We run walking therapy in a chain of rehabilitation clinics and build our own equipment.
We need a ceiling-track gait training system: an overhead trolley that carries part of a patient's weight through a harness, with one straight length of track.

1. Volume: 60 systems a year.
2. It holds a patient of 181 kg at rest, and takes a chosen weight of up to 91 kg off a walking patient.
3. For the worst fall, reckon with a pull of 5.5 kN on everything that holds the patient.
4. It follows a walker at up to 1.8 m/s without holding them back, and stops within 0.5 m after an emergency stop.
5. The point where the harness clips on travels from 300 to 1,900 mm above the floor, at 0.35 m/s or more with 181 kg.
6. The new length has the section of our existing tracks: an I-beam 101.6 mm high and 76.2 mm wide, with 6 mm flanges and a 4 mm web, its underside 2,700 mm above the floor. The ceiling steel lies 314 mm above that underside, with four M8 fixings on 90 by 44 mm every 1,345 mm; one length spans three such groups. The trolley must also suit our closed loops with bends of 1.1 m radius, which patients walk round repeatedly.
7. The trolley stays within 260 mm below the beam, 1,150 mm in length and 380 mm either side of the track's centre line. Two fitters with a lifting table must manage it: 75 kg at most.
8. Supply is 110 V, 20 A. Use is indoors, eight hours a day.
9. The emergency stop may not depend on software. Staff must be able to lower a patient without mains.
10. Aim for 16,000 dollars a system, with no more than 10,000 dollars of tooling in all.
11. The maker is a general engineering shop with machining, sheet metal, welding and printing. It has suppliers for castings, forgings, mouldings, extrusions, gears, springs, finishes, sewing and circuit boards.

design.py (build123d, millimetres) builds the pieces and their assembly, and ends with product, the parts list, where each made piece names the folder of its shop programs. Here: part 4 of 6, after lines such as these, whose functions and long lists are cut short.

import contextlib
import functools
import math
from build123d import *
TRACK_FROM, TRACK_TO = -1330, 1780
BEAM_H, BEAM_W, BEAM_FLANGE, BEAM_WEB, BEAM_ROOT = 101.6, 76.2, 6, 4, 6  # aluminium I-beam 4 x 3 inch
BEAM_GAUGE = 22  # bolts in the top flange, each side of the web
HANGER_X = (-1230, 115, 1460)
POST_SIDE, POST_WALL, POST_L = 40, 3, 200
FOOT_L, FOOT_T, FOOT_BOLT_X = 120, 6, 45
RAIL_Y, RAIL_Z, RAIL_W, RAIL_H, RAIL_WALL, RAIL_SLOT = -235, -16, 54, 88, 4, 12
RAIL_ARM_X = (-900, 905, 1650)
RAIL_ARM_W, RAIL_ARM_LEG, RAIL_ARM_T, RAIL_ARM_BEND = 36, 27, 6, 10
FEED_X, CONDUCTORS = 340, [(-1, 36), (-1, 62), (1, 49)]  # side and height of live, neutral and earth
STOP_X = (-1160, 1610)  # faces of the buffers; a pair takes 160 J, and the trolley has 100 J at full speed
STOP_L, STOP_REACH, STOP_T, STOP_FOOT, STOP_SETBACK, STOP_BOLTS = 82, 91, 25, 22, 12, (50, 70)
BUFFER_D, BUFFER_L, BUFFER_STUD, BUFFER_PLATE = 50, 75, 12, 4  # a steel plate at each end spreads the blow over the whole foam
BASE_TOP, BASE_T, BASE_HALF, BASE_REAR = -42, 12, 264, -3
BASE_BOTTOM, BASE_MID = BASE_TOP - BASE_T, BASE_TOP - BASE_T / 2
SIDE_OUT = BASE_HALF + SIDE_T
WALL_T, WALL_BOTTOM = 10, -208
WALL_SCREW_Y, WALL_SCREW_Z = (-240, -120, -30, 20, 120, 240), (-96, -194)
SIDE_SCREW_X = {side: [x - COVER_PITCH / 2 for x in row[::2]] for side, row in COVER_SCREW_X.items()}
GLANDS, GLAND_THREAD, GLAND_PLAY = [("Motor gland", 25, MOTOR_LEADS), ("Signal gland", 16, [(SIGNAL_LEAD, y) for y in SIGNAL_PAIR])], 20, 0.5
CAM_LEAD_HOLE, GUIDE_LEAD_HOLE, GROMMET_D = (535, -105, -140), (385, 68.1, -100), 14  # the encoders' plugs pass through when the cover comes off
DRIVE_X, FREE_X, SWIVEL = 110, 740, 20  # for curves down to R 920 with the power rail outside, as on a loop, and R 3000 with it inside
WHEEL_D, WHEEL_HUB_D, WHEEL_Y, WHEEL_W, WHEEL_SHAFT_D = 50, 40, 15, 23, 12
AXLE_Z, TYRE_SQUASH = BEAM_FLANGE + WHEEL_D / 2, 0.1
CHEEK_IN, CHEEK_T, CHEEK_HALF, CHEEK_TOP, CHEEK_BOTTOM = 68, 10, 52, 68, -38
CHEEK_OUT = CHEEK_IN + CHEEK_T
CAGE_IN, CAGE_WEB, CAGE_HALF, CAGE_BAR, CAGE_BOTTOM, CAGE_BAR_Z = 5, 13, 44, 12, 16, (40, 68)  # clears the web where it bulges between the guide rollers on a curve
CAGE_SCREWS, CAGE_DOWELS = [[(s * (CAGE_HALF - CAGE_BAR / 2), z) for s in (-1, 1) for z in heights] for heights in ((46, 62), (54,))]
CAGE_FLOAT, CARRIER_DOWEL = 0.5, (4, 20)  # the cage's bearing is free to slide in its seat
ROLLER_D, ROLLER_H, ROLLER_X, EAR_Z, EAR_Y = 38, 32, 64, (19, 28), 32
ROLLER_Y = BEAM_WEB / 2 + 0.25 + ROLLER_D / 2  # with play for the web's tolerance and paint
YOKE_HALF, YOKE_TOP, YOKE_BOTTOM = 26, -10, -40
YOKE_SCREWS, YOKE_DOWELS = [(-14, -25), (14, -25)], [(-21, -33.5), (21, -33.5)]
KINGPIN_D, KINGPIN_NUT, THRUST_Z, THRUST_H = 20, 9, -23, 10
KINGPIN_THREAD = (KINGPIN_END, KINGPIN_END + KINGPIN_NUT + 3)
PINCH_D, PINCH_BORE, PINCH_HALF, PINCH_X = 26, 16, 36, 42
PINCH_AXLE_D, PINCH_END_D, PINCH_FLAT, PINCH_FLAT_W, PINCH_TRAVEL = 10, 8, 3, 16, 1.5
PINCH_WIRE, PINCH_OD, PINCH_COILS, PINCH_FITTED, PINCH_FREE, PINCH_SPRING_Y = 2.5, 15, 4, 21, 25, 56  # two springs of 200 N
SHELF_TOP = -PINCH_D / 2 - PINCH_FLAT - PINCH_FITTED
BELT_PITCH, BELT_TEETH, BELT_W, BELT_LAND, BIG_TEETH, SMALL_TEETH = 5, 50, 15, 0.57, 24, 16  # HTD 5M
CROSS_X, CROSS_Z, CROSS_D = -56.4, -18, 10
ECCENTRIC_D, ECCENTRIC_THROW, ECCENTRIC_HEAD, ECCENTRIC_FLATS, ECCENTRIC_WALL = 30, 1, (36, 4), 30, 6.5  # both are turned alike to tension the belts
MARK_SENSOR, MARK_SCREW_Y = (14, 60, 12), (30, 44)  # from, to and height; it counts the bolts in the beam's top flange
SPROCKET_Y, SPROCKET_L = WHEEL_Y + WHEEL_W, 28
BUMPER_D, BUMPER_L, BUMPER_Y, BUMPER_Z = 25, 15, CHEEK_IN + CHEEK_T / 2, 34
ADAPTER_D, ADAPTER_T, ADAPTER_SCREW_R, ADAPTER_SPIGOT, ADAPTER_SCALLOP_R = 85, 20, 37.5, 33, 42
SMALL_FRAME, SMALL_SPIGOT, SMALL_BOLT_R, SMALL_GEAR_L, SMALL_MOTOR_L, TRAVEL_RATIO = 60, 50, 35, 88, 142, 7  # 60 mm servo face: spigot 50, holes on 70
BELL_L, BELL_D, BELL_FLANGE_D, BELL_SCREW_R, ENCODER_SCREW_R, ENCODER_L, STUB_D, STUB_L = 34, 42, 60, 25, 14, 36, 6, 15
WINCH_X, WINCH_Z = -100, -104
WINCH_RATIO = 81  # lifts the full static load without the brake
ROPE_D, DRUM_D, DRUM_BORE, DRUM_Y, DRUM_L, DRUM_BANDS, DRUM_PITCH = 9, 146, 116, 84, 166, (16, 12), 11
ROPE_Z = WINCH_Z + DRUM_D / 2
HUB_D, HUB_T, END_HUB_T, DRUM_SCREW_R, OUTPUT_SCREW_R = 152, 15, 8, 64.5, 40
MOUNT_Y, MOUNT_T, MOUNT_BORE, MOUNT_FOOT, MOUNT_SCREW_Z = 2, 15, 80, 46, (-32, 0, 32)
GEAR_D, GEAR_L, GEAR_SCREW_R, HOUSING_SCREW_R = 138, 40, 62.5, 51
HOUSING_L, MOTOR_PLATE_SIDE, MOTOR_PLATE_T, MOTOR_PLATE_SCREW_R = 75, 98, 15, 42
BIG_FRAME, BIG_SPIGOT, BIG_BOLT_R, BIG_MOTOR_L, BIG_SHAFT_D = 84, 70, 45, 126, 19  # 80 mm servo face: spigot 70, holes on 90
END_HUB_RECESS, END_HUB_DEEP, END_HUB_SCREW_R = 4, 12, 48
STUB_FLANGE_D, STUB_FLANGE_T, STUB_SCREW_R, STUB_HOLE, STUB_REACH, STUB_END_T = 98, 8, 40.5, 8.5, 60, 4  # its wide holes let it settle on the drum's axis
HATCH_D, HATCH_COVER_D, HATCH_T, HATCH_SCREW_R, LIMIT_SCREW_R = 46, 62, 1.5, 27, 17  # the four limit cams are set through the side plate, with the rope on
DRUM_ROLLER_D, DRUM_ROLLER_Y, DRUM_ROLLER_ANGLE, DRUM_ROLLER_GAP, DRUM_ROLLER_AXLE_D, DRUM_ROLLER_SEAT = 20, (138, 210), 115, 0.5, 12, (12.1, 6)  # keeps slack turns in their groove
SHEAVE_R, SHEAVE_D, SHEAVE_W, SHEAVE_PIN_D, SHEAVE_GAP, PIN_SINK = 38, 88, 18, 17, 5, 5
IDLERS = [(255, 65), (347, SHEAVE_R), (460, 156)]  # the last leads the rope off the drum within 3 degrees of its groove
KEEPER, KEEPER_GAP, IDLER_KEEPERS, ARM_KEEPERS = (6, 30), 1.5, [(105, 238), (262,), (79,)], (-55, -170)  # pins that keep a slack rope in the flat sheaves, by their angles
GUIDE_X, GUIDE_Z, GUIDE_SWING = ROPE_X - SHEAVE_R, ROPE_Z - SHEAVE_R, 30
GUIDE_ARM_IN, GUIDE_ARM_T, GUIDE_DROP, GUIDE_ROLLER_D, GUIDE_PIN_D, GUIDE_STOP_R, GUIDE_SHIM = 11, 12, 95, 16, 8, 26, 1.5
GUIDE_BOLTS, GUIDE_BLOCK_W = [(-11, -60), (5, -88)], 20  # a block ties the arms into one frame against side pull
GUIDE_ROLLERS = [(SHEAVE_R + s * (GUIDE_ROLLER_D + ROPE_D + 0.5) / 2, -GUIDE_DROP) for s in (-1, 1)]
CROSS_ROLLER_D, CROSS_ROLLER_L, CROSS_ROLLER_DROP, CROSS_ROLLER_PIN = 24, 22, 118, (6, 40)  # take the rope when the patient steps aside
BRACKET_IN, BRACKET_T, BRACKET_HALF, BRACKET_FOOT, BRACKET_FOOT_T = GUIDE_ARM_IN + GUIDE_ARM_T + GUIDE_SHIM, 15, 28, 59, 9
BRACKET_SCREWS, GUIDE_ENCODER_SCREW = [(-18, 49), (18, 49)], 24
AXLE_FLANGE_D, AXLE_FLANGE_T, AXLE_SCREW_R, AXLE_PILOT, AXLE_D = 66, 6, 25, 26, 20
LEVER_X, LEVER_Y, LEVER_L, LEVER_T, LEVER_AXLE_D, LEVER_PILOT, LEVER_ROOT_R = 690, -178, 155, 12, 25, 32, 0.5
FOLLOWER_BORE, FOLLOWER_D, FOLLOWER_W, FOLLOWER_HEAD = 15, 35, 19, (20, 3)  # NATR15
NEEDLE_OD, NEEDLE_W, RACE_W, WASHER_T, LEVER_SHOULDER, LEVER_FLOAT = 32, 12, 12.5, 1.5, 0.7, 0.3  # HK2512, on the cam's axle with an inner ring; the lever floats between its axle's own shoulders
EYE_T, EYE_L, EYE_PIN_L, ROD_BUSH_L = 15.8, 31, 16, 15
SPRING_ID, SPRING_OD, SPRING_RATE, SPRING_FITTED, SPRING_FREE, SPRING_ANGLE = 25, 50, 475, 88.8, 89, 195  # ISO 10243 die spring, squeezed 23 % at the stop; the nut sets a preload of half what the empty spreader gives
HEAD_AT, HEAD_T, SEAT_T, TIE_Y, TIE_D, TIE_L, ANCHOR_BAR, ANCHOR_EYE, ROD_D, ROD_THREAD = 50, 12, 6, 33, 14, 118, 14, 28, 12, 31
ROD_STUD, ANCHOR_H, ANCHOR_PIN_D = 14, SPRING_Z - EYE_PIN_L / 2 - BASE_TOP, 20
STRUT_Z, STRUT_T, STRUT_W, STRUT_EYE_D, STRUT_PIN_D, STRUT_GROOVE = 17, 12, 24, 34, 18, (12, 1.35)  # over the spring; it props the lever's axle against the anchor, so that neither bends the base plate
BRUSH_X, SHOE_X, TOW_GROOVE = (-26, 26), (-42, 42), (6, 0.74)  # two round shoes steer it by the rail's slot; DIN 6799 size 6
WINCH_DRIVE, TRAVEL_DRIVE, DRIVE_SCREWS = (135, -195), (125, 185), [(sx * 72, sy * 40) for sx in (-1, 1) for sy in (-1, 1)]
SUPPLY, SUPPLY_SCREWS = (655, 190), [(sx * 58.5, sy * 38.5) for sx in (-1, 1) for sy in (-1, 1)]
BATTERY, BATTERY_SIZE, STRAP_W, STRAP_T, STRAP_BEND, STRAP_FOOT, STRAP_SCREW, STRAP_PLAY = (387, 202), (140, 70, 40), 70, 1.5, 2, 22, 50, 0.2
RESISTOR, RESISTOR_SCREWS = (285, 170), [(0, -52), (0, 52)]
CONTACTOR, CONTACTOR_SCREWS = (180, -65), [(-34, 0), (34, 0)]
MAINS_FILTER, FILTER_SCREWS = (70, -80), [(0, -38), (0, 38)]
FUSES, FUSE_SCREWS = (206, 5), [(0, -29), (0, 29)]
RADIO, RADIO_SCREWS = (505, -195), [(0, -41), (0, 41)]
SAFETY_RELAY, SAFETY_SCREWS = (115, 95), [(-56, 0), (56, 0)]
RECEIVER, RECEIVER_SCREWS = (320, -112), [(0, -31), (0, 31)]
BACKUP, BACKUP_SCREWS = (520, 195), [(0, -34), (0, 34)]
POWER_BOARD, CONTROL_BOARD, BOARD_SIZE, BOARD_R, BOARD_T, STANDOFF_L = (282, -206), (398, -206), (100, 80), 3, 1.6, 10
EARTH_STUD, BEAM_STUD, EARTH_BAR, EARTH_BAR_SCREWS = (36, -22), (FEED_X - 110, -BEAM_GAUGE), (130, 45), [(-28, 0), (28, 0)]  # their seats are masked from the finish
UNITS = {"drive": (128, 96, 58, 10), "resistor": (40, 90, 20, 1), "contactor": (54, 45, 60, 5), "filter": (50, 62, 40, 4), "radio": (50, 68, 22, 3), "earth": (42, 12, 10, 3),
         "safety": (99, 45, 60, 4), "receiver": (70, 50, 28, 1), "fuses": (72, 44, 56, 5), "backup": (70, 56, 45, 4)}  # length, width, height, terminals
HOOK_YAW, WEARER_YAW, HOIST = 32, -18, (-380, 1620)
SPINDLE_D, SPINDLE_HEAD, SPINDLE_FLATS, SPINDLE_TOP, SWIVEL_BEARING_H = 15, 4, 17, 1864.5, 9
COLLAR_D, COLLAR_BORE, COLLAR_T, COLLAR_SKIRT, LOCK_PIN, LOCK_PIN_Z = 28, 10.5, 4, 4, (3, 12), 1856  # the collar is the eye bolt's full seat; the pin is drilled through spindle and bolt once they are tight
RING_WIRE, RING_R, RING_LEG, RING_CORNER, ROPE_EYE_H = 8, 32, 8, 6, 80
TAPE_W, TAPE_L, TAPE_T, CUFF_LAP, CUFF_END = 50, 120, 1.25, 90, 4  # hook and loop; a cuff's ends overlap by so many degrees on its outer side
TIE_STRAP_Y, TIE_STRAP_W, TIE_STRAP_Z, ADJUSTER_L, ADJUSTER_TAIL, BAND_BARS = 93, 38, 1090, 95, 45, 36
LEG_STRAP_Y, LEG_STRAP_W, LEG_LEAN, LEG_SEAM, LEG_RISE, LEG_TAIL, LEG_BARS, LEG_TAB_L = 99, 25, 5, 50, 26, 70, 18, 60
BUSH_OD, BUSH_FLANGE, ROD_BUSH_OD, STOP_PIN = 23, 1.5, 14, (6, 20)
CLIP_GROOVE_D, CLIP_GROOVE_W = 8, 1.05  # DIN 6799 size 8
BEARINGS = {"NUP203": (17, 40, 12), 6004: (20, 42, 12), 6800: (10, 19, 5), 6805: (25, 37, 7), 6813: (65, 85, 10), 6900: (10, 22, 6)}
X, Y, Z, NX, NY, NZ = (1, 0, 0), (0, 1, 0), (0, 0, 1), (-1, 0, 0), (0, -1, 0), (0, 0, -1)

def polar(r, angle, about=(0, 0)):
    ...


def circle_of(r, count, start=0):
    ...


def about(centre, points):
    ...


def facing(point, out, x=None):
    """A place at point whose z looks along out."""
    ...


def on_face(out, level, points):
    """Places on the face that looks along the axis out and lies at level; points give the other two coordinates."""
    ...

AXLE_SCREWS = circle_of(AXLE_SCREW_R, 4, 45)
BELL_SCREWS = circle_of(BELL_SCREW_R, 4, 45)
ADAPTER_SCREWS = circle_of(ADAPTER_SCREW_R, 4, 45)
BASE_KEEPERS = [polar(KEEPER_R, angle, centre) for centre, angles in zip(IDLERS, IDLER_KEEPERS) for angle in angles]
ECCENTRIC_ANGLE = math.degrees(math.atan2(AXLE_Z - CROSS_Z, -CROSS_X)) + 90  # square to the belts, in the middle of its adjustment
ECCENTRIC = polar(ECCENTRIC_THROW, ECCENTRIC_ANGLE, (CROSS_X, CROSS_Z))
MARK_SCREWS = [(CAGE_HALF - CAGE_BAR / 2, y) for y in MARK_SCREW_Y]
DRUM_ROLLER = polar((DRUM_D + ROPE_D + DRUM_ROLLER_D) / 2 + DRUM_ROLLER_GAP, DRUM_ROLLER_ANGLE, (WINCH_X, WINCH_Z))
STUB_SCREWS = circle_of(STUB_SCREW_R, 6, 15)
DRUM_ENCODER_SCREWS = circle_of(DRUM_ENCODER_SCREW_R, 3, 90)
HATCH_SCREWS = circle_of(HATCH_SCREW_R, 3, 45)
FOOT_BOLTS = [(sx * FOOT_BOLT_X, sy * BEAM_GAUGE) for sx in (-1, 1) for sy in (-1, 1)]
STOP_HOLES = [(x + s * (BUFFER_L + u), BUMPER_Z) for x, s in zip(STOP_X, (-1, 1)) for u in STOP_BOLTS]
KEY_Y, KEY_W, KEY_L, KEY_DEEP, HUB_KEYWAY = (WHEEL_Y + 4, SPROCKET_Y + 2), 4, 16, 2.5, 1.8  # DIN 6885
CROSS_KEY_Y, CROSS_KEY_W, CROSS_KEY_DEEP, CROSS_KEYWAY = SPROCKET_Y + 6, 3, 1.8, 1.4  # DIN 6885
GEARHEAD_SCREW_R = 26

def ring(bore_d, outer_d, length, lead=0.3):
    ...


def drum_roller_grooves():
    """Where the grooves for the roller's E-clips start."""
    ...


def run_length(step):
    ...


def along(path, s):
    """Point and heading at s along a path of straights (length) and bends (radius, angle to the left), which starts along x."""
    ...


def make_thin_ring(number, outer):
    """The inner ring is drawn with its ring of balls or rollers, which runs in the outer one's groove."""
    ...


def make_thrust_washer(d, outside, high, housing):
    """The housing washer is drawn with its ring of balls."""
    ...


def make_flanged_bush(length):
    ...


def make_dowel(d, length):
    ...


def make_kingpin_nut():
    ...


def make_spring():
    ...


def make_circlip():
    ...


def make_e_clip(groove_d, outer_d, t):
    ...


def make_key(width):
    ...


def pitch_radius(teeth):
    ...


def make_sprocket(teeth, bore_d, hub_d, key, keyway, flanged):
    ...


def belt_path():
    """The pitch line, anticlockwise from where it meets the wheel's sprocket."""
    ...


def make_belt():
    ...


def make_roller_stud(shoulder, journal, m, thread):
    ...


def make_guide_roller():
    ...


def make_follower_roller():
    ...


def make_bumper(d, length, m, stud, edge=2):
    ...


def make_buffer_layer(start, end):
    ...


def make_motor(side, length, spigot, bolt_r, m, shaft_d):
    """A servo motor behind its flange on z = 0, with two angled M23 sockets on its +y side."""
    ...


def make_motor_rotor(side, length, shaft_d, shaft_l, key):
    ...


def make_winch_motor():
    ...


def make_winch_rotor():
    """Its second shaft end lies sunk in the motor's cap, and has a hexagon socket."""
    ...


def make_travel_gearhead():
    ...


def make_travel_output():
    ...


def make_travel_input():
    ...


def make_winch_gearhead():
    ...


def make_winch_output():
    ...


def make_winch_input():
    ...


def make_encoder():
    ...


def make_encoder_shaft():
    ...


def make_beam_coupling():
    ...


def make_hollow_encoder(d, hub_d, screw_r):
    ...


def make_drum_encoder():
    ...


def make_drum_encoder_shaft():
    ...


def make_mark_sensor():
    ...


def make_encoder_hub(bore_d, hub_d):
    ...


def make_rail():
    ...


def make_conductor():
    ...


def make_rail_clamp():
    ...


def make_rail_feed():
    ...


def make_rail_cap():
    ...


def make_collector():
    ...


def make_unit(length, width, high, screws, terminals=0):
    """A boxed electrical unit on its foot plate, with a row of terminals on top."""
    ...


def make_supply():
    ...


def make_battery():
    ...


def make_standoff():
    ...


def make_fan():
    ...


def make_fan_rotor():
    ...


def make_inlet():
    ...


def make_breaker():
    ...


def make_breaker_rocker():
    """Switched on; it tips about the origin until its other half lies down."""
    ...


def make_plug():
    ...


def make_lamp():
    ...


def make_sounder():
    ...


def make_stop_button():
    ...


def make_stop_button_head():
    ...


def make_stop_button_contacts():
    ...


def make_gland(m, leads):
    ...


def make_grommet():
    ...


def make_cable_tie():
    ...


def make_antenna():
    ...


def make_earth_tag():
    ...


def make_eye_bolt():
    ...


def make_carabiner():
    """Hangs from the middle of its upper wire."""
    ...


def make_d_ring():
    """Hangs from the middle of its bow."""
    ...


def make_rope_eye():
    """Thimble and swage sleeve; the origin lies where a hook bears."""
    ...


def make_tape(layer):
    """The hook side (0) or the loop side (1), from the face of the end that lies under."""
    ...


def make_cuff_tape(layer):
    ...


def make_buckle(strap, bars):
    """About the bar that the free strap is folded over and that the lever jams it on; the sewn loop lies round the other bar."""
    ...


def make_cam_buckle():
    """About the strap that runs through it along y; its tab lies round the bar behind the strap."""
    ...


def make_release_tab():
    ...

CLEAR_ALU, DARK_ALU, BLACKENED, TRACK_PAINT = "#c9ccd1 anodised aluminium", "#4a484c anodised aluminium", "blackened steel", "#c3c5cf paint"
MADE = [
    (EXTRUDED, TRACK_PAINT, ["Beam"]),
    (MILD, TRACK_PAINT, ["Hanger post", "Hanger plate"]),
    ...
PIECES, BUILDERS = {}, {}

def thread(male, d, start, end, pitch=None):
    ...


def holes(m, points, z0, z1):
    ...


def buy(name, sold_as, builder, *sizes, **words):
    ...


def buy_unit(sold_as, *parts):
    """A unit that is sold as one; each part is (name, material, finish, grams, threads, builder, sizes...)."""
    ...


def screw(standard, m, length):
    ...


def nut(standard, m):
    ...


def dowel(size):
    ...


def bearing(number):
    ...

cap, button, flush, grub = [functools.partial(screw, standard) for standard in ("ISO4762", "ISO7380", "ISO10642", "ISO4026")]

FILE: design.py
def list_pieces():
    for material, finish, names in MADE:
        for name in names:
            folder = name.lower().replace(" ", "_")
            PIECES[name], BUILDERS[name] = {"folder": folder, "material": material, "finish": finish}, globals()["make_" + folder]
    PIECES["Kingpin"]["threads"] = [thread(True, KINGPIN_D, *[(0, 0, z) for z in KINGPIN_THREAD])]
    PIECES["Pull rod"]["threads"] = [thread(True, 10, (0, 0, -2.5), (0, 0, -ROD_STUD))]
    PIECES["Pull eye"]["threads"] = [thread(False, 10, (EYE_L, 0, 0), (EYE_L - ROD_STUD - 2.5, 0, 0))]

    black, steel, rubber, plastic = "black plastic", "bright steel", "black rubber", "PA6"
    buy_unit("enclosed conductor rail, 3 poles, 40 A", ("Power rail", "PVC", "#b0b1b8 plastic", 4300, None, make_rail), ("Conductor", "copper", "copper", 272, None, make_conductor))
    buy_unit("hanger clamp for conductor rail, M8 stud", ("Rail clamp", "steel", "zinc steel", 150, [thread(True, 8, (0, 0, RAIL_H + 8), (0, 0, BEAM_H - RAIL_Z + 19))], make_rail_clamp))
    buy_unit("clamp-on line feed for conductor rail, 40 A", ("Rail feed", plastic, "#b0b1b8 plastic", 160, None, make_rail_feed))
    buy_unit("end cap for conductor rail", ("Rail cap", plastic, "#b0b1b8 plastic", 30, None, make_rail_cap))
    buy_unit("current collector trolley, 3 poles, 25 A, two sprung carbon brushes a pole, round tow pin", ("Collector", plastic, black, 480, None, make_collector))
    buy_unit("AC servo motor 60 mm, 1.27 N m, 5000 rpm, 650 W, with 24 V spring brake of 1.3 N m and encoder",
             ("Travel motor", "aluminium", "black paint", 1550, None, make_motor, SMALL_FRAME, SMALL_MOTOR_L, SMALL_SPIGOT, SMALL_BOLT_R, 4, 14),
             ("Travel rotor", "steel", steel, 450, None, make_motor_rotor, SMALL_FRAME, SMALL_MOTOR_L, 14, 30, 5))
    buy_unit(f"planetary gearbox 60 mm, {TRAVEL_RATIO}:1, 25 N m, input with clamp hub",
             ("Travel gearhead", "aluminium", "aluminium", 650, holes(5, circle_of(GEARHEAD_SCREW_R, 4, 45), 0, 12) + holes(4, circle_of(SMALL_BOLT_R, 4, 45), SMALL_GEAR_L, SMALL_GEAR_L - 10), make_travel_gearhead),
             ("Travel gearhead output", "steel", steel, 300, None, make_travel_output), ("Travel gearhead input", "steel", steel, 150, None, make_travel_input))
    buy_unit("AC servo motor 80 mm, 2.4 N m, 4500 rpm, 1100 W, with 24 V spring brake of 6 N m, hollow-shaft encoder and second shaft end with 8 mm hexagon socket",
             ("Winch motor", "aluminium", "black paint", 2500, None, make_winch_motor), ("Winch rotor", "steel", steel, 880, None, make_winch_rotor))
    buy_unit(f"cycloidal reducer with output flange and cross roller bearing, {WINCH_RATIO}:1, 167 N m, 412 N m peak",
             ("Winch gearhead", "steel", BLACKENED, 2300, None, make_winch_gearhead),
             ("Winch gearhead output", "steel", steel, 2100, holes(8, circle_of(OUTPUT_SCREW_R, 6), DRUM_Y - HUB_T - MOUNT_Y, DRUM_Y - HUB_T - MOUNT_Y - 18), make_winch_output),
             ("Winch gearhead input", "steel", steel, 400, None, make_winch_input))
    buy_unit("absolute encoder 38 mm, multi-turn, RS-485, 6 mm shaft, 5 V, M8 plug", ("Shaft encoder", "aluminium", "aluminium", 95, holes(3, circle_of(ENCODER_SCREW_R, 3), 0, 8), make_encoder), ("Encoder shaft", "steel", steel, 6, None, make_encoder_shaft))
    buy_unit("absolute multi-turn encoder 58 mm, RS-485, 5 V, with a geared limit switch of four cams set from the rear (two working limits, two positive-opening final limits), shaft 10 with tang",
             ("Drum encoder", "aluminium", black, 240, holes(4, DRUM_ENCODER_SCREWS, 0, -8), make_drum_encoder), ("Drum encoder shaft", "steel", steel, 15, None, make_drum_encoder_shaft))
    buy_unit("inductive proximity sensor, flat, range 8 mm, 5 to 30 V, NPN", ("Mark sensor", plastic, black, 15, None, make_mark_sensor))
    buy_unit("absolute hollow-shaft encoder 25 mm, RS-485, bore 6 with clamp ring, 5 V, M8 plug", ("Guide encoder", "aluminium", black, 20, None, make_hollow_encoder, 25, 10, GUIDE_ENCODER_SCREW), ("Guide encoder hub", "steel", steel, 6, None, make_encoder_hub, STUB_D, 10))
    buy_unit("beam coupling 16 x 20, bores 6, with clamp screws", ("Beam coupling", "aluminium", "aluminium", 9, None, make_beam_coupling))
    buy_unit("polyurethane guide roller 38 x 32 on ball bearings, M8 stud",
             ("Guide roller stud", "steel", "zinc steel", 38, [thread(True, 8, (0, 0, -6), (0, 0, -20))], make_roller_stud, 1.9, ROLLER_H - 3, 8, 20), ("Guide roller", "polyurethane", black, 55, None, make_guide_roller))
    buy_unit(f"yoke-type needle track roller NATR15, {FOLLOWER_BORE} x {FOLLOWER_D} x {FOLLOWER_W}, crowned, sealed",
             ("Follower inner ring", "bearing steel 100Cr6", "ground steel", 45, None, ring, FOLLOWER_BORE, 27, FOLLOWER_W),
             ("Follower roller", "bearing steel 100Cr6", "ground steel", 55, None, make_follower_roller))
    buy_unit(f"drawn cup needle bearing HK2512, {LEVER_AXLE_D} x {NEEDLE_OD} x {NEEDLE_W}", ("Needle bearing", "bearing steel 100Cr6", steel, 20, None, ring, LEVER_AXLE_D, NEEDLE_OD, NEEDLE_W))
    buy_unit(f"inner ring for needle bearings LR {AXLE_D} x {LEVER_AXLE_D} x {RACE_W}", ("Needle race", "bearing steel 100Cr6", "ground steel", 16, None, ring, AXLE_D, LEVER_AXLE_D, RACE_W))
    for number, kind, weights in ((6813, "sealed thin-section ball bearing 6813-2RS", (85, 45)), ("NUP203", "cylindrical roller bearing NUP203, greased, static rating 14 kN", (40, 30))):
        buy_unit("{}, {} x {} x {}".format(kind, *BEARINGS[number]),
                 *[(f"Bearing {number} {side} ring", "bearing steel 100Cr6", "ground steel", grams, None, make_thin_ring, number, side == "outer") for side, grams in zip(("outer", "inner"), weights)])
    buy_unit(f"die spring ISO 10243 extra heavy, {SPRING_OD} x {SPRING_ID}, free length {SPRING_FREE}, {SPRING_RATE} N/mm, 22 mm of travel, ends closed and ground", ("Spring", "spring steel", "yellow paint", 620, None, make_spring))
    for name, number, sizes, grams in (("Kingpin", 51104, (KINGPIN_D, 35, THRUST_H), 20), ("Swivel", 51102, (SPINDLE_D, 28, SWIVEL_BEARING_H), 11)):
        buy_unit("single-direction axial bearing {}, {} x {} x {}".format(number, *sizes),
                 *[(f"{name} {side} washer", "bearing steel 100Cr6", "ground steel", grams, None, make_thrust_washer, *sizes, side == "housing") for side in ("housing", "shaft")])
    buy_unit("self-locking bearing nut KMK 4, M20 x 1", ("Kingpin nut", "steel", steel, 30, [thread(False, KINGPIN_D, (0, 0, 0), (0, 0, KINGPIN_NUT))], make_kingpin_nut))
    lined = "steel strip with sintered bronze and PTFE lining"
    buy_unit("flanged composite bush 20 x 23 x 16.5, flange 30", ("Kingpin bush", lined, "tin-plated steel", 16.5, None, make_flanged_bush, 16.5))
    buy_unit(f"composite thrust washer 26 x 44 x {WASHER_T}", ("Thrust washer", lined, "tin-plated steel", 11, None, ring, 26, 44, WASHER_T, 0))
    buy_unit(f"wrapped composite bush 12 x 14 x {ROD_BUSH_L}", ("Rod bush", lined, "tin-plated steel", 5, None, ring, ROD_D, ROD_BUSH_OD, ROD_BUSH_L, 0.2))
    buy_unit(f"wrapped composite bush {ANCHOR_PIN_D} x {BUSH_OD} x {ROD_BUSH_L}", ("Anchor bush", lined, "tin-plated steel", 11, None, ring, ANCHOR_PIN_D, BUSH_OD, ROD_BUSH_L, 0.2))
    buy_unit(f"support washer DIN 988 {SHEAVE_PIN_D} x 24 x {GUIDE_SHIM}", ("Guide shim", "spring steel", steel, 3, None, ring, SHEAVE_PIN_D + 0.1, 24, GUIDE_SHIM, 0))
    buy_unit("bore circlip DIN 472 40 x 1.75, groove 42.5 x 1.85", ("Circlip", "spring steel", BLACKENED, 5, None, make_circlip))
    buy("E-clip", "DIN6799 8", make_e_clip, CLIP_GROOVE_D, 16, 1)
    buy("Tow clip", "DIN6799 6", make_e_clip, TOW_GROOVE[0], 12, 0.7)
    buy("Strut clip", "DIN6799 12", make_e_clip, STRUT_GROOVE[0], 23, 1.3)
    buy("Stop pin", "ISO2338 {}x{}".format(*STOP_PIN), make_dowel, *STOP_PIN)
    buy("Washer M12", "ISO7089 M12", ring, 13, 24, 2.5, 0)
    buy_unit("large washer for M6, ISO 7093, 6.4 x 18 x 1.6", ("Large washer", "steel", "zinc steel", 3, None, ring, 6.4, 18, 1.6, 0))
    buy_unit("slotted spring pin ISO 8752 {} x {}, heavy duty".format(*LOCK_PIN), ("Lock pin", "spring steel", BLACKENED, 0.5, None, ring, LOCK_PIN[0] - 1.2, *LOCK_PIN, 0.2))
    for name, width in (("Key", KEY_W), ("Cross key", CROSS_KEY_W)):
        buy_unit(f"feather key {width} x {width} x {KEY_L}, DIN 6885 form A", (name, "steel C45", steel, width**2 / 8, None, make_key, width))
    buy_unit(f"timing pulley HTD 5M, {BIG_TEETH} teeth, 15 mm belt, bore 12, keyway", ("Wheel sprocket", "aluminium 6061", "aluminium", 59, None, make_sprocket, BIG_TEETH, WHEEL_SHAFT_D, 27, KEY_W, HUB_KEYWAY, True))
    buy_unit(f"timing pulley HTD 5M, {SMALL_TEETH} teeth, 15 mm belt, bore 10, keyway, without flanges", ("Cross sprocket", "aluminium 6061", "aluminium", 22, None, make_sprocket, SMALL_TEETH, CROSS_D, 17, CROSS_KEY_W, CROSS_KEYWAY, False))
    buy("Belt", f"timing belt round-tooth 5 mm, 15 wide, endless, {BELT_TEETH * BELT_PITCH} long, {BELT_TEETH} teeth", make_belt, material="rubber", finish=rubber, grams=13, flexible=True)
    buy_unit(f"polyurethane bumper {BUMPER_D} x {BUMPER_L}, 90 Shore A, 6 kN, M5 stud", ("Bumper", "rubber", rubber, 16, [thread(True, 5, (0, 0, 0), (0, 0, -8))], make_bumper, BUMPER_D, BUMPER_L, 5, 8))
    buy_unit(f"cellular polyurethane crane buffer {BUFFER_D} x {BUFFER_L}, 80 J, bonded between a steel striker plate and a base plate with M8 stud",
             ("Buffer base", "steel", "zinc steel", 66, [thread(True, 8, (0, 0, 0), (0, 0, -BUFFER_STUD))], make_bumper, BUFFER_D, BUFFER_PLATE, 8, BUFFER_STUD, 0),
             ("Buffer", "foam", rubber, 55, None, make_buffer_layer, BUFFER_PLATE, BUFFER_L - BUFFER_PLATE), ("Striker plate", "steel", "zinc steel", 62, None, make_buffer_layer, BUFFER_L - BUFFER_PLATE, BUFFER_L))
    buy_unit("swage stop sleeve for 9 mm rope", ("Rope stop", "aluminium", "aluminium", 5, None, ring, ROPE_D, 16, 14))
    buy_unit("rope eye for 9 mm rope, thimble and swage sleeve", ("Rope eye", "stainless steel", "#d9d9d6 paint", 45, None, make_rope_eye))
    buy_unit("oval locking carabiner, steel, 24 kN", ("Carabiner", "alloy steel", BLACKENED, 120, None, make_carabiner))
    buy_unit("lifting eye bolt M10, grade 80, 1000 kg along its shank, sizes of DIN 580", ("Eye bolt", "forged alloy steel", BLACKENED, 93, [thread(True, 10, (0, 0, 0), (0, 0, -17))], make_eye_bolt))
    buy_unit(f"forged harness D-ring for 50 mm webbing, {RING_WIRE} mm, heat-treated and proof-loaded, 15 kN", ("D-ring", "forged alloy steel", "zinc steel", 69, None, make_d_ring))
    buy_unit("cam clamp buckle for 50 mm webbing, 10 kN", ("Shoulder buckle", "stainless steel", "stainless steel", 90, None, make_cam_buckle), ("Release tab", plastic, "#c0283c plastic", 4, None, make_release_tab))
    buy_unit("cam clamp buckle for 25 mm webbing, 4 kN", ("Leg buckle", "zinc", "black paint", 45, None, make_buckle, LEG_STRAP_W, LEG_BARS))
    buy_unit("cam clamp buckle for 38 mm webbing, 4 kN", ("Band buckle", "aluminium", "black paint", 30, None, make_buckle, TIE_STRAP_W, BAND_BARS))
    for name, use, builder in (("Band", "band", make_tape), ("Cuff", "cuff", make_cuff_tape)):
        buy_unit(f"sew-on hook-and-loop tape {TAPE_W} x {TAPE_L}, a pair for a {use}", *[(f"{name} {side} tape", "fabric", "#17171a fabric", 2, None, builder, layer) for layer, side in enumerate(("hook", "loop"))])
    for name, sold_as, finish, grams, size, screws in (
            ("Winch drive", "AC servo drive 110 V, 1200 W, 30 A peak, two-channel safe torque off, a limit input for each direction, brake contact, dynamic brake, CAN", "aluminium", 1100, UNITS["drive"], DRIVE_SCREWS),
            ("Travel drive", "AC servo drive 110 V, 750 W, 18 A peak, two-channel safe torque off, brake contact, dynamic brake, CAN", "aluminium", 950, UNITS["drive"], DRIVE_SCREWS),
            ("Braking resistor", "braking resistor 25 ohm 200 W, aluminium clad, with thermal switch", "aluminium", 170, UNITS["resistor"], RESISTOR_SCREWS),
            ("Contactor", "two-pole safety contactor 25 A, 24 V coil, mirror contact", black, 230, UNITS["contactor"], CONTACTOR_SCREWS),
            ("Mains filter", "medical mains filter 250 V 20 A with residual-current circuit breaker, 30 mA", "tin-plated steel", 260, UNITS["filter"], FILTER_SCREWS),
            ("Fuse block", "touch-proof block of 10 x 38 fuses in both poles: 16 A gG (winch), 10 A gG (travel), 4 A slow (24 V supply)", "grey plastic", 210, UNITS["fuses"], FUSE_SCREWS),
            ("Safety relay", "two-channel safety relay 24 V 2 W, force-guided contacts without delay (15 ms), four closing and one opening", "yellow plastic", 280, UNITS["safety"], SAFETY_SCREWS),
            ("Stop receiver", "receiver of a wireless emergency stop, PL d, 24 V 2 W, two stop contacts, a start contact, and two-channel hold-to-run contacts for lowering and for leaving a final limit", "yellow plastic", 110, UNITS["receiver"], RECEIVER_SCREWS),
            ("Backup unit", "DC uninterruptible supply 24 V 5 A, regulated output, 1 A NiMH charger, runs until the battery is spent, two status contacts", "aluminium", 260, UNITS["backup"], BACKUP_SCREWS),
            ("Radio", "industrial Wi-Fi module 2.4 and 5 GHz, 24 V 3 W", black, 110, UNITS["radio"], RADIO_SCREWS)):
        buy_unit(sold_as, (name, "aluminium" if "aluminium" in finish else plastic, finish, grams, None, make_unit, *size[:3], screws, size[3]))
    buy_unit("brass earth terminal bar, 3 ways", ("Earth bar", "brass", "brass", 55, None, make_unit, *UNITS["earth"][:3], EARTH_BAR_SCREWS, UNITS["earth"][3]))
    buy_unit("enclosed power supply 24 V 150 W, 6.5 A, 159 x 97 x 30", ("Power supply", "aluminium", "aluminium", 480, holes(3, SUPPLY_SCREWS, 0, 5), make_supply))
    buy_unit("NiMH battery pack 19.2 V 2.2 Ah with fuse, thermal switch and low-voltage cut-off", ("Battery", "NiMH cells", "#2a4a8a plastic", 750, None, make_battery))
    buy_unit("brass board pillar M3 x 10 with 6 mm stud", ("Standoff", "brass", "brass", 2, [thread(True, 3, (0, 0, 0), (0, 0, -6)), thread(False, 3, (0, 0, STANDOFF_L), (0, 0, STANDOFF_L - 7))], make_standoff))
    buy_unit("axial fan 60 x 60 x 25, 24 V 2 W, 38 m3/h", ("Fan", "PBT", black, 38, None, make_fan), ("Fan rotor", "PBT", black, 26, None, make_fan_rotor))
    buy_unit("IEC appliance inlet C20, 20 A, screwed", ("Inlet", plastic, black, 18, None, make_inlet))
    buy_unit("two-pole thermal-magnetic rocker circuit breaker and mains switch, 250 V 20 A, screwed", ("Breaker", plastic, black, 75, None, make_breaker), ("Breaker rocker", plastic, black, 3, None, make_breaker_rocker))
    buy_unit("IEC connector C19, 20 A, angled, locking", ("Plug", "PVC", black, 45, None, make_plug))
    buy_unit("signal lamp 22 mm, LED, 24 V, green", ("Lamp", "PC", "#2f8f4a plastic", 16, [thread(True, 22, (0, 0, 0), (0, 0, -22), 1)], make_lamp),
             ("Lamp nut", plastic, black, 2, [thread(False, 22, (0, 0, 0), (0, 0, 5), 1)], ring, 22, 29, 5))
    buy_unit("panel sounder 28 mm, 24 V", ("Sounder", plastic, black, 20, [thread(True, 28, (0, 0, 0), (0, 0, -20), 1)], make_sounder),
             ("Sounder nut", plastic, black, 3, [thread(False, 28, (0, 0, 0), (0, 0, 5), 1)], ring, 28, 35, 5))
    buy_unit("mushroom emergency stop for a 22 mm hole, head 40, twist to release, with ring nut and a block of two positive-opening contacts",
             ("Stop button", plastic, "yellow plastic", 14, [thread(True, 22, (0, 0, -0.5), (0, 0, -13), 1.5)], make_stop_button), ("Stop button head", plastic, "red plastic", 14, None, make_stop_button_head),
             ("Stop button nut", plastic, black, 4, [thread(False, 22, (0, 0, 0), (0, 0, 6), 1.5)], ring, 22, 29, 6), ("Stop button contacts", plastic, black, 28, None, make_stop_button_contacts))
    for name, m, leads in GLANDS:
        buy_unit(f"split cable gland M{m} x 1.5, long thread, insert for {' and '.join(str(d) for d, _ in leads)} mm, with locknut",
                 (name, plastic, black, 0.7 * m, [thread(True, m, (0, 0, 0), (0, 0, -GLAND_THREAD), 1.5)], make_gland, m, leads),
                 (name + " nut", plastic, black, 2, [thread(False, m, (0, 0, 0), (0, 0, 6), 1.5)], ring, m, m + 7, 6))
    buy_unit(f"split push-in rubber grommet for a {GROMMET_D} mm hole", ("Grommet", "rubber", rubber, 2, None, make_grommet))
    buy_unit("cable tie 300 x 4.8 with screw-mount head", ("Cable tie", plastic, black, 2, None, make_cable_tie))
    buy_unit("angled bulkhead antenna 2.4 and 5 GHz, M6", ("Antenna", plastic, black, 14, [thread(True, 6, (0, 0, 0), (0, 0, -11))], make_antenna))
    buy_unit("ring terminal M5, 2.5 mm2", ("Earth tag", "copper", "tin-plated steel", 1.5, None, make_earth_tag))


# ---------------------------------------------------------------- assembly

# Screws, studs and thin nuts are set with medium threadlocker; the pull rod with the strong grade.
PLACES, BODIES, JOINS, JOINTS, COUPLES, STOPS, SPRINGS, ORDER = {}, {"track": []}, [], [], [], [], [], []
STEPS, ORIGIN = [ORDER], [Location()]


def world(point):
    return [round(v, 4) for v in (ORIGIN[-1] * Pos(*point)).position]


def heading(place, way=Z):
    return [round(v, 6) for v in (place * Pos(*way)).position - place.position]


@contextlib.contextmanager
def at(place):
    ORIGIN.append(ORIGIN[-1] * place)
    yield
    ORIGIN.pop()


@contextlib.contextmanager
def group(name, way=Z, travel=100, path=None):
    """What is fitted inside is built aside, and then comes from way."""
    move = {"path": [heading(ORIGIN[-1], step) for step in path]} if path else {"from": heading(ORIGIN[-1], way), "travel": travel}
    STEPS.append([])
    yield
    ORDER.append({"group": name, "steps": STEPS.pop()})
    STEPS[-1].append({"put": ["@" + name], **move})


def copy_of(piece, place, body):
    PLACES.setdefault(piece, []).append(ORIGIN[-1] * place)
    BODIES.setdefault(body, []).append(f"{piece}-{len(PLACES[piece])}")
    return BODIES[body][-1]


def fit(piece, places, body, way=Z, travel=60, **words):
    """Fits a piece at one place or at several, from way in its own coordinates; a unit is several pieces, each with its body."""
    several = isinstance(places, list)
    parts = list(zip(piece, body)) if isinstance(piece, tuple) else [(piece, body)]
    copies, steps = [], {}
    for place in places if several else [places]:
        copies += [copy_of(name, place, owner) for name, owner in parts]
        steps.setdefault(tuple(heading(ORIGIN[-1] * place, way)), []).extend(copies[-len(parts):])
    STEPS[-1] += [{"put": names, **(words or {"from": list(direction), "travel": travel})} for direction, names in steps.items()]
    return copies if several or len(parts) > 1 else copies[0]


def join(a, b, how):
    JOINS.append([a, b, how])


def joint(name, kind, on, point, axis, moves=None, **words):
    JOINTS.append({"name": name, "type": kind, "on": on, "moves": moves or name, "at": world(point), "axis": heading(ORIGIN[-1], axis), **words})
    return moves or name


def fit_bearing(number, place, housing, bodies, way=Z):
    """Presses a bearing into its housing; returns its inner ring."""
    outer, inner = fit(bearing(number), place, bodies, way, 36)
    join(outer, housing, "press")
    return inner


def fit_dowels(size, places, holder, body):
    for pin in fit(dowel(size), places, body, travel=size[1] + 5):
        join(pin, holder, "press")


def fit_axle(piece, place):
    """A flanged axle on the base plate."""
    fit(piece, place, "frame", travel=100)
    fit(flush(6, 16), [place * Pos(*p, AXLE_FLANGE_T) for p in AXLE_SCREWS], "frame", travel=25)


def fit_sheave(name, on, way, travel, pin=True):
    """A sheave about the origin, with its bearing and, unless it runs on the guide's axle, its pin."""
    joint(name, "hinge", on, (0, 0, 0), Z)
    with group(name + " unit", way, travel):
        sheave = fit("Sheave", Location(), name)
        inner = fit_bearing("NUP203", Pos(0, 0, -6), sheave, (name, on))
        fit("Circlip", Pos(0, 0, 6.05), name, travel=15)
        join(BODIES[name][-1], sheave, "snap")
        if pin:
            fit("Sheave pin", Pos(0, 0, -6 - SHEAVE_GAP - PIN_SINK), on, travel=30)
            fit("Sheave spacer", Pos(0, 0, -6 - SHEAVE_GAP), on, NZ, 20)
    return inner


def fit_encoder(name, housing, shaft, stub):
    """A bell on the origin with an encoder, whose shaft is coupled to a stub."""
    with group(name):
        fit("Encoder bell", Location(), housing)
        spindle = fit(("Shaft encoder", "Encoder shaft"), Pos(0, 0, BELL_L), (housing, shaft))[1]
        fit(cap(3, 10), on_face(NZ, BELL_L - 4, circle_of(ENCODER_SCREW_R, 3)), housing, travel=45)
        coupling = fit("Beam coupling", Pos(0, 0, 7), shaft, NZ, 35)
    fit(cap(4, 12), on_face(Z, 5, BELL_SCREWS), housing, travel=20)
    join(coupling, spindle, "clamp")
    join(coupling, stub, "clamp")


def fit_track():
    fit("Beam", Location(), "track")
    for k, x in enumerate(HANGER_X):
        with at(Pos(x, 0, BEAM_H)):
            with group(f"hanger {k + 1}"):
                plates = [fit("Hanger plate", Location(), "track")]
                post = fit("Hanger post", Pos(0, 0, FOOT_T), "track")
                plates.append(fit("Hanger plate", Pos(0, 0, FOOT_T + POST_L), "track"))
            for plate in plates:
                join(post, plate, "weld")
            fit(screw("ISO4017", 8, 25), on_face(Z, FOOT_T, FOOT_BOLTS), "track", travel=35)
            fit(nut("ISO7040", 8), on_face(NZ, -BEAM_FLANGE, FOOT_BOLTS), "track", travel=20)
    fit("Rail arm", [Pos(x, 0, BEAM_H) for x in RAIL_ARM_X], "track")
    bolts = [(x, s * BEAM_GAUGE) for x in RAIL_ARM_X for s in (-1, 1)]
    fit(button(6, 25), on_face(Z, BEAM_H + RAIL_ARM_T, bolts), "track", travel=30)
    fit(nut("ISO7040", 6), on_face(NZ, BEAM_H - BEAM_FLANGE, bolts), "track", travel=20)
    with at(Pos(*BEAM_STUD, BEAM_H)):
        fit("Earth tag", Rot(0, 0, -90), "track")
        fit(cap(5, 16), Pos(0, 0, 1), "track", travel=25)
        fit(nut("ISO7040", 5), facing((0, 0, -BEAM_FLANGE), NZ), "track", travel=20)
    studs = [(x, RAIL_Y) for x in RAIL_ARM_X]
    with group("rail", NZ):
        with at(Pos(0, RAIL_Y, RAIL_Z)):
            rail = fit("Power rail", Location(), "track")
            STEPS[-1][-1]["put"] += [copy_of("Conductor", Pos(0, s * (RAIL_W / 2 - RAIL_WALL), z) * Rot(90 - 90 * s, 0, 0), "track") for s, z in CONDUCTORS]
            for piece, x in sorted([("Rail clamp", x) for x in RAIL_ARM_X] + [("Rail feed", FEED_X)], key=lambda item: item[1]):
                join(fit(piece, Pos(x, 0, 0), "track", X, TRACK_TO - x + 50), rail, "clamp")
        fit(nut("ISO4035", 8), on_face(Z, BEAM_H - 4, studs), "track", travel=30)
    fit(nut("ISO7040", 8), on_face(Z, BEAM_H + RAIL_ARM_T, studs), "track", travel=20)


def close_track():
    for x, turn, end in zip(STOP_X, (180, 0), (TRACK_FROM, TRACK_TO)):
        for flip in (0, 180):
            with at(Pos(x, 0, BUMPER_Z) * Rot(0, turn, 0) * Rot(flip, 0, 0)):
                fit("End stop", Pos(BUFFER_L, -BEAM_WEB / 2, 0), "track", NY, 90)
                base, foam, striker = fit(("Buffer base", "Buffer", "Striker plate"), facing((BUFFER_L, -BUMPER_Y, 0), NX), ("track",) * 3, travel=20)
                join(foam, base, "glue")
                join(striker, foam, "glue")
        join(fit("Rail cap", Pos(end, RAIL_Y, RAIL_Z) * Rot(0, 0, turn), "track", X, 30), "Power rail-1", "press")
    fit(cap(8, 60), on_face(Y, BEAM_WEB / 2 + STOP_FOOT, STOP_HOLES), "track", travel=80)
    fit(nut("ISO7040", 8), on_face(NY, -BEAM_WEB / 2 - STOP_FOOT, STOP_HOLES), "track", travel=20)


def belt_angles():
    """Where the belt starts on the wheel's sprocket, and where a tooth lies on the cross shaft's; angles in the x, z plane."""
    path = belt_path()
    start = math.degrees(math.atan2(AXLE_Z - CROSS_Z, -CROSS_X)) - path[0][1] / 2
    pitch = sum(map(run_length, path)) / BELT_TEETH
    return start, start + along(path, pitch * round((run_length(path[0]) + path[1] + run_length(path[2]) / 2) / pitch))[1]


def sideways(side, x, y, z, angle=0):
    """A place whose z looks outward on one side of the beam, and whose x points at an angle in the x, z plane."""
    return facing((x, side * y, z), (0, side, 0), (math.cos(math.radians(angle)), 0, math.sin(math.radians(angle))))


def fit_travel_gearhead(carrier):
    with at(sideways(1, 0, CHEEK_OUT, AXLE_Z)), group("travel gearhead"):
        fit("Gearhead adapter", Location(), carrier)
        fit(("Travel gearhead", "Travel gearhead output", "Travel gearhead input"), Pos(0, 0, ADAPTER_T), (carrier, "drive wheel", "travel rotor"))
        PLACES["Travel gearhead output"][-1] *= Rot(0, 0, -belt_angles()[0])
        fit(cap(5, 20), on_face(NZ, 10, circle_of(GEARHEAD_SCREW_R, 4, 45)), carrier, travel=40)
    fit(flush(5, 20), on_face(NY, CHEEK_IN, about((0, AXLE_Z), ADAPTER_SCREWS)), carrier, travel=30)

def fit_carrier_half(carrier, side, cheek_name, shaft_name, wheel):
    driven, angle = "drive" in carrier, belt_angles()[0]
    joint(wheel, "hinge", carrier, (0, side * (WHEEL_Y + WHEEL_W / 2), AXLE_Z), Y)
    plate = fit(cheek_name, Location(), carrier)
    rings = [fit_bearing(6805, sideways(side, 0, CHEEK_IN, AXLE_Z), plate, (carrier, wheel), NZ)]
    if driven:
        with group(wheel + " eccentric", (0, side, 0), 20):
            cup = fit("Belt eccentric", sideways(side, ECCENTRIC[0], CHEEK_IN, ECCENTRIC[1], ECCENTRIC_ANGLE), carrier)
            join(fit_bearing(6900, sideways(side, CROSS_X, CHEEK_IN, CROSS_Z), cup, (carrier, "cross shaft"), NZ), "Cross shaft-1", "press")
        fit(grub(5, 6), facing((ECCENTRIC[0] - ECCENTRIC_D / 2 + 0.02 - 6, side * (CHEEK_OUT - CHEEK_T / 2), ECCENTRIC[1]), NX), carrier, travel=15)
    fit("Bumper", on_face(NX if driven else X, -CHEEK_HALF if driven else CHEEK_HALF, [(side * BUMPER_Y, BUMPER_Z)]), carrier, travel=20)
    with at(sideways(side, 0, 0, AXLE_Z, angle)), group(wheel + " shaft", NZ):
        shaft = fit(shaft_name, Location(), wheel)
        fit("Key", [Pos(WHEEL_SHAFT_D / 2 - KEY_DEEP, 0, y) for y in KEY_Y[:1 + driven]], wheel, X, 10)
        if driven:
            fit("Wheel sprocket", Pos(0, 0, SPROCKET_Y), wheel, NZ, 70)
        with group(wheel + " with tyre", NZ):
            hub = fit("Wheel hub", Pos(0, 0, WHEEL_Y), wheel)
            tyre = fit("Tyre", Pos(0, 0, WHEEL_Y), wheel, travel=30)
        fit("Shaft spacer", Pos(0, 0, CAGE_WEB), wheel, NZ, 15)
        rings.append(fit(bearing(6900), Pos(0, 0, CAGE_WEB - 6), (carrier, wheel), NZ, 36)[1])
    join(tyre, hub, "overmould")
    if driven and side > 0:  # the gearhead comes after both presses, so that an anvil backs the shaft and then the cheek's inner ring
        fit_travel_gearhead(carrier)
    if driven:
        fit_belt(carrier, side)
    with at(Rot(0, 0, 90 - 90 * side)):
        with group(wheel + " cage", NY):
            cage = fit("Wheel cage", Location(), carrier)
            fit_dowels(CARRIER_DOWEL, on_face(Y, CHEEK_OUT - 1 - CARRIER_DOWEL[1], CAGE_DOWELS), cage, carrier)
            if cheek_name == "Encoder cheek":
                fit("Mark sensor", Pos(0, 0, CAGE_BAR_Z[1]), carrier, travel=20)
                fit(cap(3, 16), on_face(Z, CAGE_BAR_Z[1] + MARK_SENSOR[2] - 3.5, MARK_SCREWS), carrier, travel=25)
            for x in (-ROLLER_X, ROLLER_X):
                roller = joint(f"guide roller {len(PLACES.get('Guide roller', [])) + 1}", "hinge", carrier, (x, ROLLER_Y, EAR_Z[1] + ROLLER_H / 2), Z)
                fit(("Guide roller stud", "Guide roller"), Pos(x, ROLLER_Y, EAR_Z[1]), (carrier, roller))
            fit(nut("ISO7040", 8), on_face(NZ, EAR_Z[0], [(-ROLLER_X, ROLLER_Y), (ROLLER_X, ROLLER_Y)]), carrier, travel=20)
        fit(button(6, 20), on_face(Y, CHEEK_OUT, CAGE_SCREWS), carrier, travel=30)
    for inner in rings:
        join(inner, shaft, "press")
    COUPLES.append({"follows": wheel, "drive": "travel", "friction": True, "between": [tyre, "Beam-1"]})


def fit_cross_shaft(carrier):
    start, tooth = belt_angles()
    body = joint("cross shaft", "hinge", carrier, (CROSS_X, 0, CROSS_Z), Y)
    with group("cross shaft with sprockets", Y, 30):
        fit("Cross shaft", sideways(1, CROSS_X, 0, CROSS_Z, tooth), body)
        for side in (-1, 1):
            with at(sideways(side, CROSS_X, SPROCKET_Y, CROSS_Z, tooth)):
                fit("Cross key", Pos(CROSS_D / 2 - CROSS_KEY_DEEP, 0, CROSS_KEY_Y - SPROCKET_Y), body, X, 10)
                fit("Cross sprocket", Location(), body)
                fit("Shaft spacer", facing((0, 0, SPROCKET_L + 2), NZ), body, NZ, 15)


def fit_belt(carrier, side):
    start, teeth_y = belt_angles()[0], SPROCKET_Y + 18
    x, z = polar(pitch_radius(BIG_TEETH), start, (0, AXLE_Z))
    fit("Belt", sideways(-1, x, -side * teeth_y - BELT_W / 2, z, start + 90), carrier, in_place="wound")  # endless: looped over the wheel, it slides onto the cross sprocket as the half goes on, with the eccentric slack


def fit_pinch_roller(carrier):
    """Two springs on the yoke press it against the beam's underside; its axle slides in the cheeks."""
    name, top = carrier.replace("carrier", "pinch"), -PINCH_D / 2 - PINCH_FLAT
    axle = joint(name + " axle", "slide", carrier, (PINCH_X, 0, -PINCH_D / 2), Z, range=[-PINCH_TRAVEL, 0])
    for y in (-PINCH_SPRING_Y, PINCH_SPRING_Y):
        spring = fit("Pinch spring", Pos(PINCH_X, y, SHELF_TOP), carrier, travel=30)
        SPRINGS.append({"copy": spring, "from": [carrier, world((PINCH_X, y, SHELF_TOP))], "to": [axle, world((PINCH_X, y, top))]})
    with at(sideways(1, PINCH_X, 0, -PINCH_D / 2)), group(name + " roller on its axle", NY):
        body = joint(name + " roller", "hinge", axle, (0, 0, 0), Z)
        roller = fit("Pinch roller", Location(), body)
        pin = fit("Pinch axle", Location(), axle, travel=130)
        for s in (-1, 1):
            join(fit(bearing(6800), facing((0, 0, s * (PINCH_HALF - BEARINGS[6800][2])), (0, 0, s)), (body, axle))[0], roller, "press")
    STOPS.append({"joint": axle, "at": 0, "between": [roller, "Beam-1"]})
    return axle, pin


def fit_carrier(carrier, halves):
    driven = "drive" in carrier
    joint(carrier, "hinge", "frame", (0, 0, THRUST_Z), Z, range=[-SWIVEL, SWIVEL])
    fit_axle("Kingpin", below((0, 0)))
    with group(carrier + " unit", Z, 150):
        yoke = fit("Carrier yoke", Location(), carrier)
        join(fit("Kingpin bush", facing((0, 0, YOKE_BOTTOM), NZ), carrier, travel=25), yoke, "press")
        fit(("Kingpin housing washer", "Kingpin shaft washer"), Pos(0, 0, THRUST_Z), (carrier, "frame"), travel=20)
        fit_dowels(CARRIER_DOWEL, [place for s in (-1, 1) for place in on_face((0, s, 0), s * (CHEEK_OUT - 1 - CARRIER_DOWEL[1]), YOKE_DOWELS)], yoke, carrier)
        slide, pin = fit_pinch_roller(carrier)
        STOPS.append({"joint": slide, "at": -PINCH_TRAVEL, "between": [pin, halves[0][1] + "-1"]})
        for side, *names in halves:
            with group(names[-1] + " half", (0, side, 0), 90):
                fit_carrier_half(carrier, side, *names)
            fit(button(8, 25), on_face((0, side, 0), side * CHEEK_OUT, YOKE_SCREWS), carrier, travel=35)
            if side < 0 and driven:
                fit_cross_shaft(carrier)
        if driven:
            COUPLES.append({"follows": "cross shaft", "drive": "drive wheel", "between": ["Cross sprocket-2", "Wheel sprocket-2"], "belt": "Belt-2"})
            COUPLES[:] = [c for c in COUPLES if c["follows"] != "second wheel"] + [{"follows": "second wheel", "drive": "cross shaft", "between": ["Wheel sprocket-1", "Cross sprocket-1"], "belt": "Belt-1"}]
            with at(sideways(1, 0, CHEEK_OUT + ADAPTER_T + SMALL_GEAR_L, AXLE_Z)):
                joint("travel rotor", "hinge", carrier, (0, 0, 0), Z)
                rotor = fit(("Travel motor", "Travel rotor"), Rot(0, 0, -90), (carrier, "travel rotor"))[1]
                PLACES["Travel rotor"][-1] *= Rot(0, 0, 90)
                fit(cap(4, 16), on_face(Z, 9, circle_of(SMALL_BOLT_R, 4, 45)), carrier, travel=20)
            join(rotor, "Travel gearhead input-1", "clamp")
            COUPLES.append({"follows": "travel rotor", "drive": "drive wheel", "ratio": TRAVEL_RATIO, "between": ["Travel gearhead input-1", "Travel gearhead output-1"], "unit": True})
        else:
            with at(sideways(1, 0, CHEEK_OUT, AXLE_Z)):
                fit_encoder("position encoder", carrier, "measuring wheel", "Free shaft-2")
    fit("Kingpin nut", Pos(0, 0, THRUST_Z + THRUST_H), "frame", path=[[0, 0, KINGPIN_NUT + 0.3], [-120, 0, 0]])


def fit_end_hub():
    with group("end hub with stub"):
        hub = fit("End hub", Location(), "drum")
        join(fit(bearing(6813), Pos(0, 0, END_HUB_T - END_HUB_RECESS - BEARINGS[6813][2]), ("drum", "frame"), travel=25)[0], hub, "press")
        fit("Encoder driver", facing((0, 0, -END_HUB_DEEP), NZ), "drum")
        fit(cap(4, 10), on_face(NZ, -END_HUB_DEEP - STRAP_T, circle_of(END_HUB_SCREW_R, 2, 90)), "drum")
        with at(facing((0, 0, BASE_HALF - DRUM_Y - DRUM_L), NZ)), group("stub with encoder", NZ):
            fit("Drum stub", Location(), "frame")
            fit(("Drum encoder", "Drum encoder shaft"), Pos(0, 0, STUB_REACH), ("frame", "drum"), NZ, 90)
            fit(cap(4, 10), on_face(Z, STUB_REACH + STUB_END_T, DRUM_ENCODER_SCREWS), "frame", travel=25)


def fit_winch():
    with at(facing((WINCH_X, 0, WINCH_Z), Y)):
        joint("winch", "hinge", "frame", (0, 0, DRUM_Y), Z, "drum", range=[round(math.degrees(h / (DRUM_D / 2))) for h in HOIST])
        joint("winch rotor", "hinge", "frame", (0, 0, 0), Z)
        back, screws = MOUNT_Y - MOUNT_T, [(z, MOUNT_Y - MOUNT_T / 2) for z in MOUNT_SCREW_Z]
        with group("winch unit", NX, 120):
            fit("Winch mount", Pos(0, 0, MOUNT_Y), "frame")
            fit("Coupling housing", facing((0, 0, back), NZ), "frame")
            fit(flush(6, 25), on_face(Z, MOUNT_Y, circle_of(HOUSING_SCREW_R, 4)), "frame", travel=35)
            with group("winch gearhead", Z, 130):
                fit(("Winch gearhead", "Winch gearhead output", "Winch gearhead input"), Pos(0, 0, MOUNT_Y), ("frame", "drum", "winch rotor"))
                with at(facing((0, 0, MOUNT_Y - 39), NZ)):
                    fit("Winch coupling", Location(), "winch rotor")
                    fit(grub(6, 10), facing((0, BIG_SHAFT_D / 2 + 10, 18), Y), "winch rotor", travel=20)
            fit(cap(6, 50), on_face(Z, MOUNT_Y + GEAR_L, circle_of(GEAR_SCREW_R, 8, 22.5)), "frame")
            with at(facing((0, 0, back - HOUSING_L), NZ)):
                fit("Motor plate", Location(), "frame")
                fit(flush(5, 25), on_face(Z, MOTOR_PLATE_T, circle_of(MOTOR_PLATE_SCREW_R, 4)), "frame", travel=35)
                fit(("Winch motor", "Winch rotor"), Pos(0, 0, MOTOR_PLATE_T), ("frame", "winch rotor"))
                fit(cap(5, 20), on_face(Z, MOTOR_PLATE_T + 9, circle_of(BIG_BOLT_R, 4, 45)), "frame", travel=25)
            with at(Pos(0, 0, DRUM_Y)):
                with group("drum with hub"):
                    drum = fit("Drum", Location(), "drum")
                    fit("Drive hub", Pos(0, 0, -HUB_T), "drum", NZ)
                    fit(button(6, 25), on_face(NZ, -HUB_T, circle_of(DRUM_SCREW_R, 8, 22.5)), "drum", travel=35)
                    fit(button(8, 12), facing((0, -DRUM_D / 2, DRUM_BANDS[0] / 2), NY), "drum", travel=20)
                fit(cap(8, 35), on_face(Z, 5, circle_of(OUTPUT_SCREW_R, 6)), "drum", travel=DRUM_L + 40)
                fit("Rope stop", facing((0, -math.sqrt((DRUM_BORE / 2) ** 2 - 64), DRUM_BANDS[0] + DRUM_PITCH / 2), Y), "drum", in_place="threaded")
                with at(Pos(0, 0, DRUM_L)):
                    fit_end_hub()
                    fit(flush(5, 16), on_face(Z, END_HUB_T, circle_of(DRUM_SCREW_R, 4, 45)), "drum", travel=25)
        fit(cap(8, 30), on_face(X, WALL_T - WINCH_X, screws), "frame", travel=40)
    COUPLES.append({"follows": "winch rotor", "drive": "winch", "ratio": -WINCH_RATIO, "between": ["Winch gearhead input-1", "Winch gearhead output-1"], "unit": True})
    fit("Spoked side plate", Location(), "frame", NY)
    with group("drum side plate with roller", Y, 160):
        fit("Drum side plate", Location(), "frame")
        with at(facing((DRUM_ROLLER[0], 0, DRUM_ROLLER[1]), Y)):
            fit("Drum roller axle", Location(), "frame", NZ, 20)
            fit(flush(6, 16), Pos(0, 0, SIDE_OUT), "frame", travel=25)
            fit("Drum roller", Pos(0, 0, DRUM_ROLLER_Y[0]), joint("drum roller", "hinge", "frame", (0, 0, sum(DRUM_ROLLER_Y) / 2), Z), NZ, 90)
            fit("E-clip", [Pos(0, 0, z + 0.025) * Rot(0, 0, 90) for z in drum_roller_grooves()], "frame", NX, 20)
    for side, row in SIDE_SCREW_X.items():
        fit(flush(5, 25), on_face((0, side, 0), side * SIDE_OUT, [(x, BASE_MID) for x in row] + [(WALL_T / 2, z) for z in WALL_SCREW_Z]), "frame", travel=35)
    stub = about((WINCH_X, WINCH_Z), STUB_SCREWS)  # tightened last, once the drum has centred its stub
    fit("Large washer", on_face(Y, SIDE_OUT, stub), "frame", travel=10)
    fit(button(6, 20), on_face(Y, SIDE_OUT + 1.6, stub), "frame", travel=30)
    fit("Hatch cover", facing((WINCH_X, SIDE_OUT + HATCH_T, WINCH_Z), NY), "frame", NZ, 20)
    fit(button(3, 10), on_face(Y, SIDE_OUT + HATCH_T, about((WINCH_X, WINCH_Z), HATCH_SCREWS)), "frame", travel=20)


def fit_guide_arm(number, z, way):
    with at(Pos(0, 0, z)), group(f"guide arm {number} with roller", way):
        arm = fit("Guide arm", Location(), "guide")
        with at(facing((SHEAVE_R, -CROSS_ROLLER_DROP, GUIDE_ARM_T / 2), X)):
            fit("Cross roller", Pos(0, 0, -CROSS_ROLLER_L / 2), joint(f"cross roller {number}", "hinge", "guide", (0, 0, 0), Z), NX, 25)
            fit_dowels(CROSS_ROLLER_PIN, [Pos(0, 0, -CROSS_ROLLER_PIN[1] / 2)], arm, "guide")


def fit_guide():
    with at(Pos(GUIDE_X, 0, GUIDE_Z)):
        joint("guide", "hinge", "frame", (0, 0, 0), Y, range=[-GUIDE_SWING, GUIDE_SWING], holds_by="load")
        out = GUIDE_ARM_IN + GUIDE_ARM_T
        with group("rope guide", path=[(0, 0, 72), (-14, 0, 0), (0, 0, 110)]):  # built on a short arbor, which the axle then pushes out
            with at(sideways(-1, 0, 0, 0)):
                fit_guide_arm(1, GUIDE_ARM_IN, Z)
                fit("Sheave spacer", facing((0, 0, 6), Z), "guide", NZ, 20)
                fit_sheave("guide sheave", "guide", NZ, 50, pin=False)
                fit("Sheave spacer", facing((0, 0, -6), NZ), "guide", travel=20)
                fit("Guide block", Pos(0, 0, -GUIDE_ARM_IN), "guide", NZ, 30)
                for k, point in enumerate(GUIDE_ROLLERS):
                    fit("Roller pin", Pos(*point, -GUIDE_ARM_IN), "guide", NZ, 30)
                    fit("Rope roller", Pos(*point, 0.2 - GUIDE_ARM_IN), joint(f"rope roller {k + 1}", "hinge", "guide", (*point, 0), Z), NZ, 30)
                fit_guide_arm(2, -out, NZ)
                for s in (-1, 1):
                    fit(cap(4, 18), on_face((0, 0, s), s * out, GUIDE_ROLLERS), "guide", travel=25)
                fit(cap(8, 60), on_face(Z, out, GUIDE_BOLTS), "guide", travel=70)
                fit(nut("ISO7040", 8), on_face(NZ, -out, GUIDE_BOLTS), "guide", travel=20)
            for turn in (0, 180):
                with at(Rot(0, 0, turn)):
                    fit("Guide shim", sideways(1, 0, out, 0), "guide", travel=10)
                    with group(f"guide bracket {turn // 180 + 1}", Y):
                        bracket = fit("Guide bracket", Location(), "frame")
                        fit_bearing("NUP203", sideways(1, 0, BRACKET_IN, 0), bracket, ("frame", "guide"), NZ)
                        join(fit("Stop pin", sideways(1, 0, BRACKET_IN + BRACKET_T - 3.5 - STOP_PIN[1], GUIDE_STOP_R), "frame", NZ, 25), bracket, "press")
        fit(button(6, 20), on_face(Z, BASE_TOP - GUIDE_Z + BRACKET_FOOT_T, [(u, s * v) for u, v in BRACKET_SCREWS for s in (-1, 1)]), "frame", travel=30)
        axle = fit("Guide axle", sideways(1, 0, 0, 0), "guide", travel=90)
        fit(grub(5, 10), on_face(NX, 0.01 - SHEAVE_PIN_D / 2 - 10, [(s * (out - GUIDE_ARM_T / 2), 0) for s in (-1, 1)]), "guide", travel=20)
        with at(sideways(1, 0, BRACKET_IN + BRACKET_T, 0)):
            join(fit(("Guide encoder", "Guide encoder hub"), Location(), ("frame", "guide"), travel=25)[1], axle, "clamp")
            fit(cap(3, 10), on_face(Z, 2, circle_of(GUIDE_ENCODER_SCREW, 2)), "frame", travel=25)
    STOPS.extend({"joint": "guide", "at": end, "between": ["Guide arm-2", "Stop pin-1"]} for end in (-GUIDE_SWING, GUIDE_SWING))
    for k, point in enumerate(IDLERS):
        with at(Pos(*point, ROPE_Z)):
            fit_sheave(f"idler {k + 1}", "frame", Z, 40)
    fit(button(10, 25), on_face(NZ, BASE_BOTTOM, IDLERS), "frame", travel=35)
    fit_dowels(KEEPER, on_face(Z, ROPE_Z + SHEAVE_W / 2 - KEEPER[1], BASE_KEEPERS), "Base plate-1", "frame")
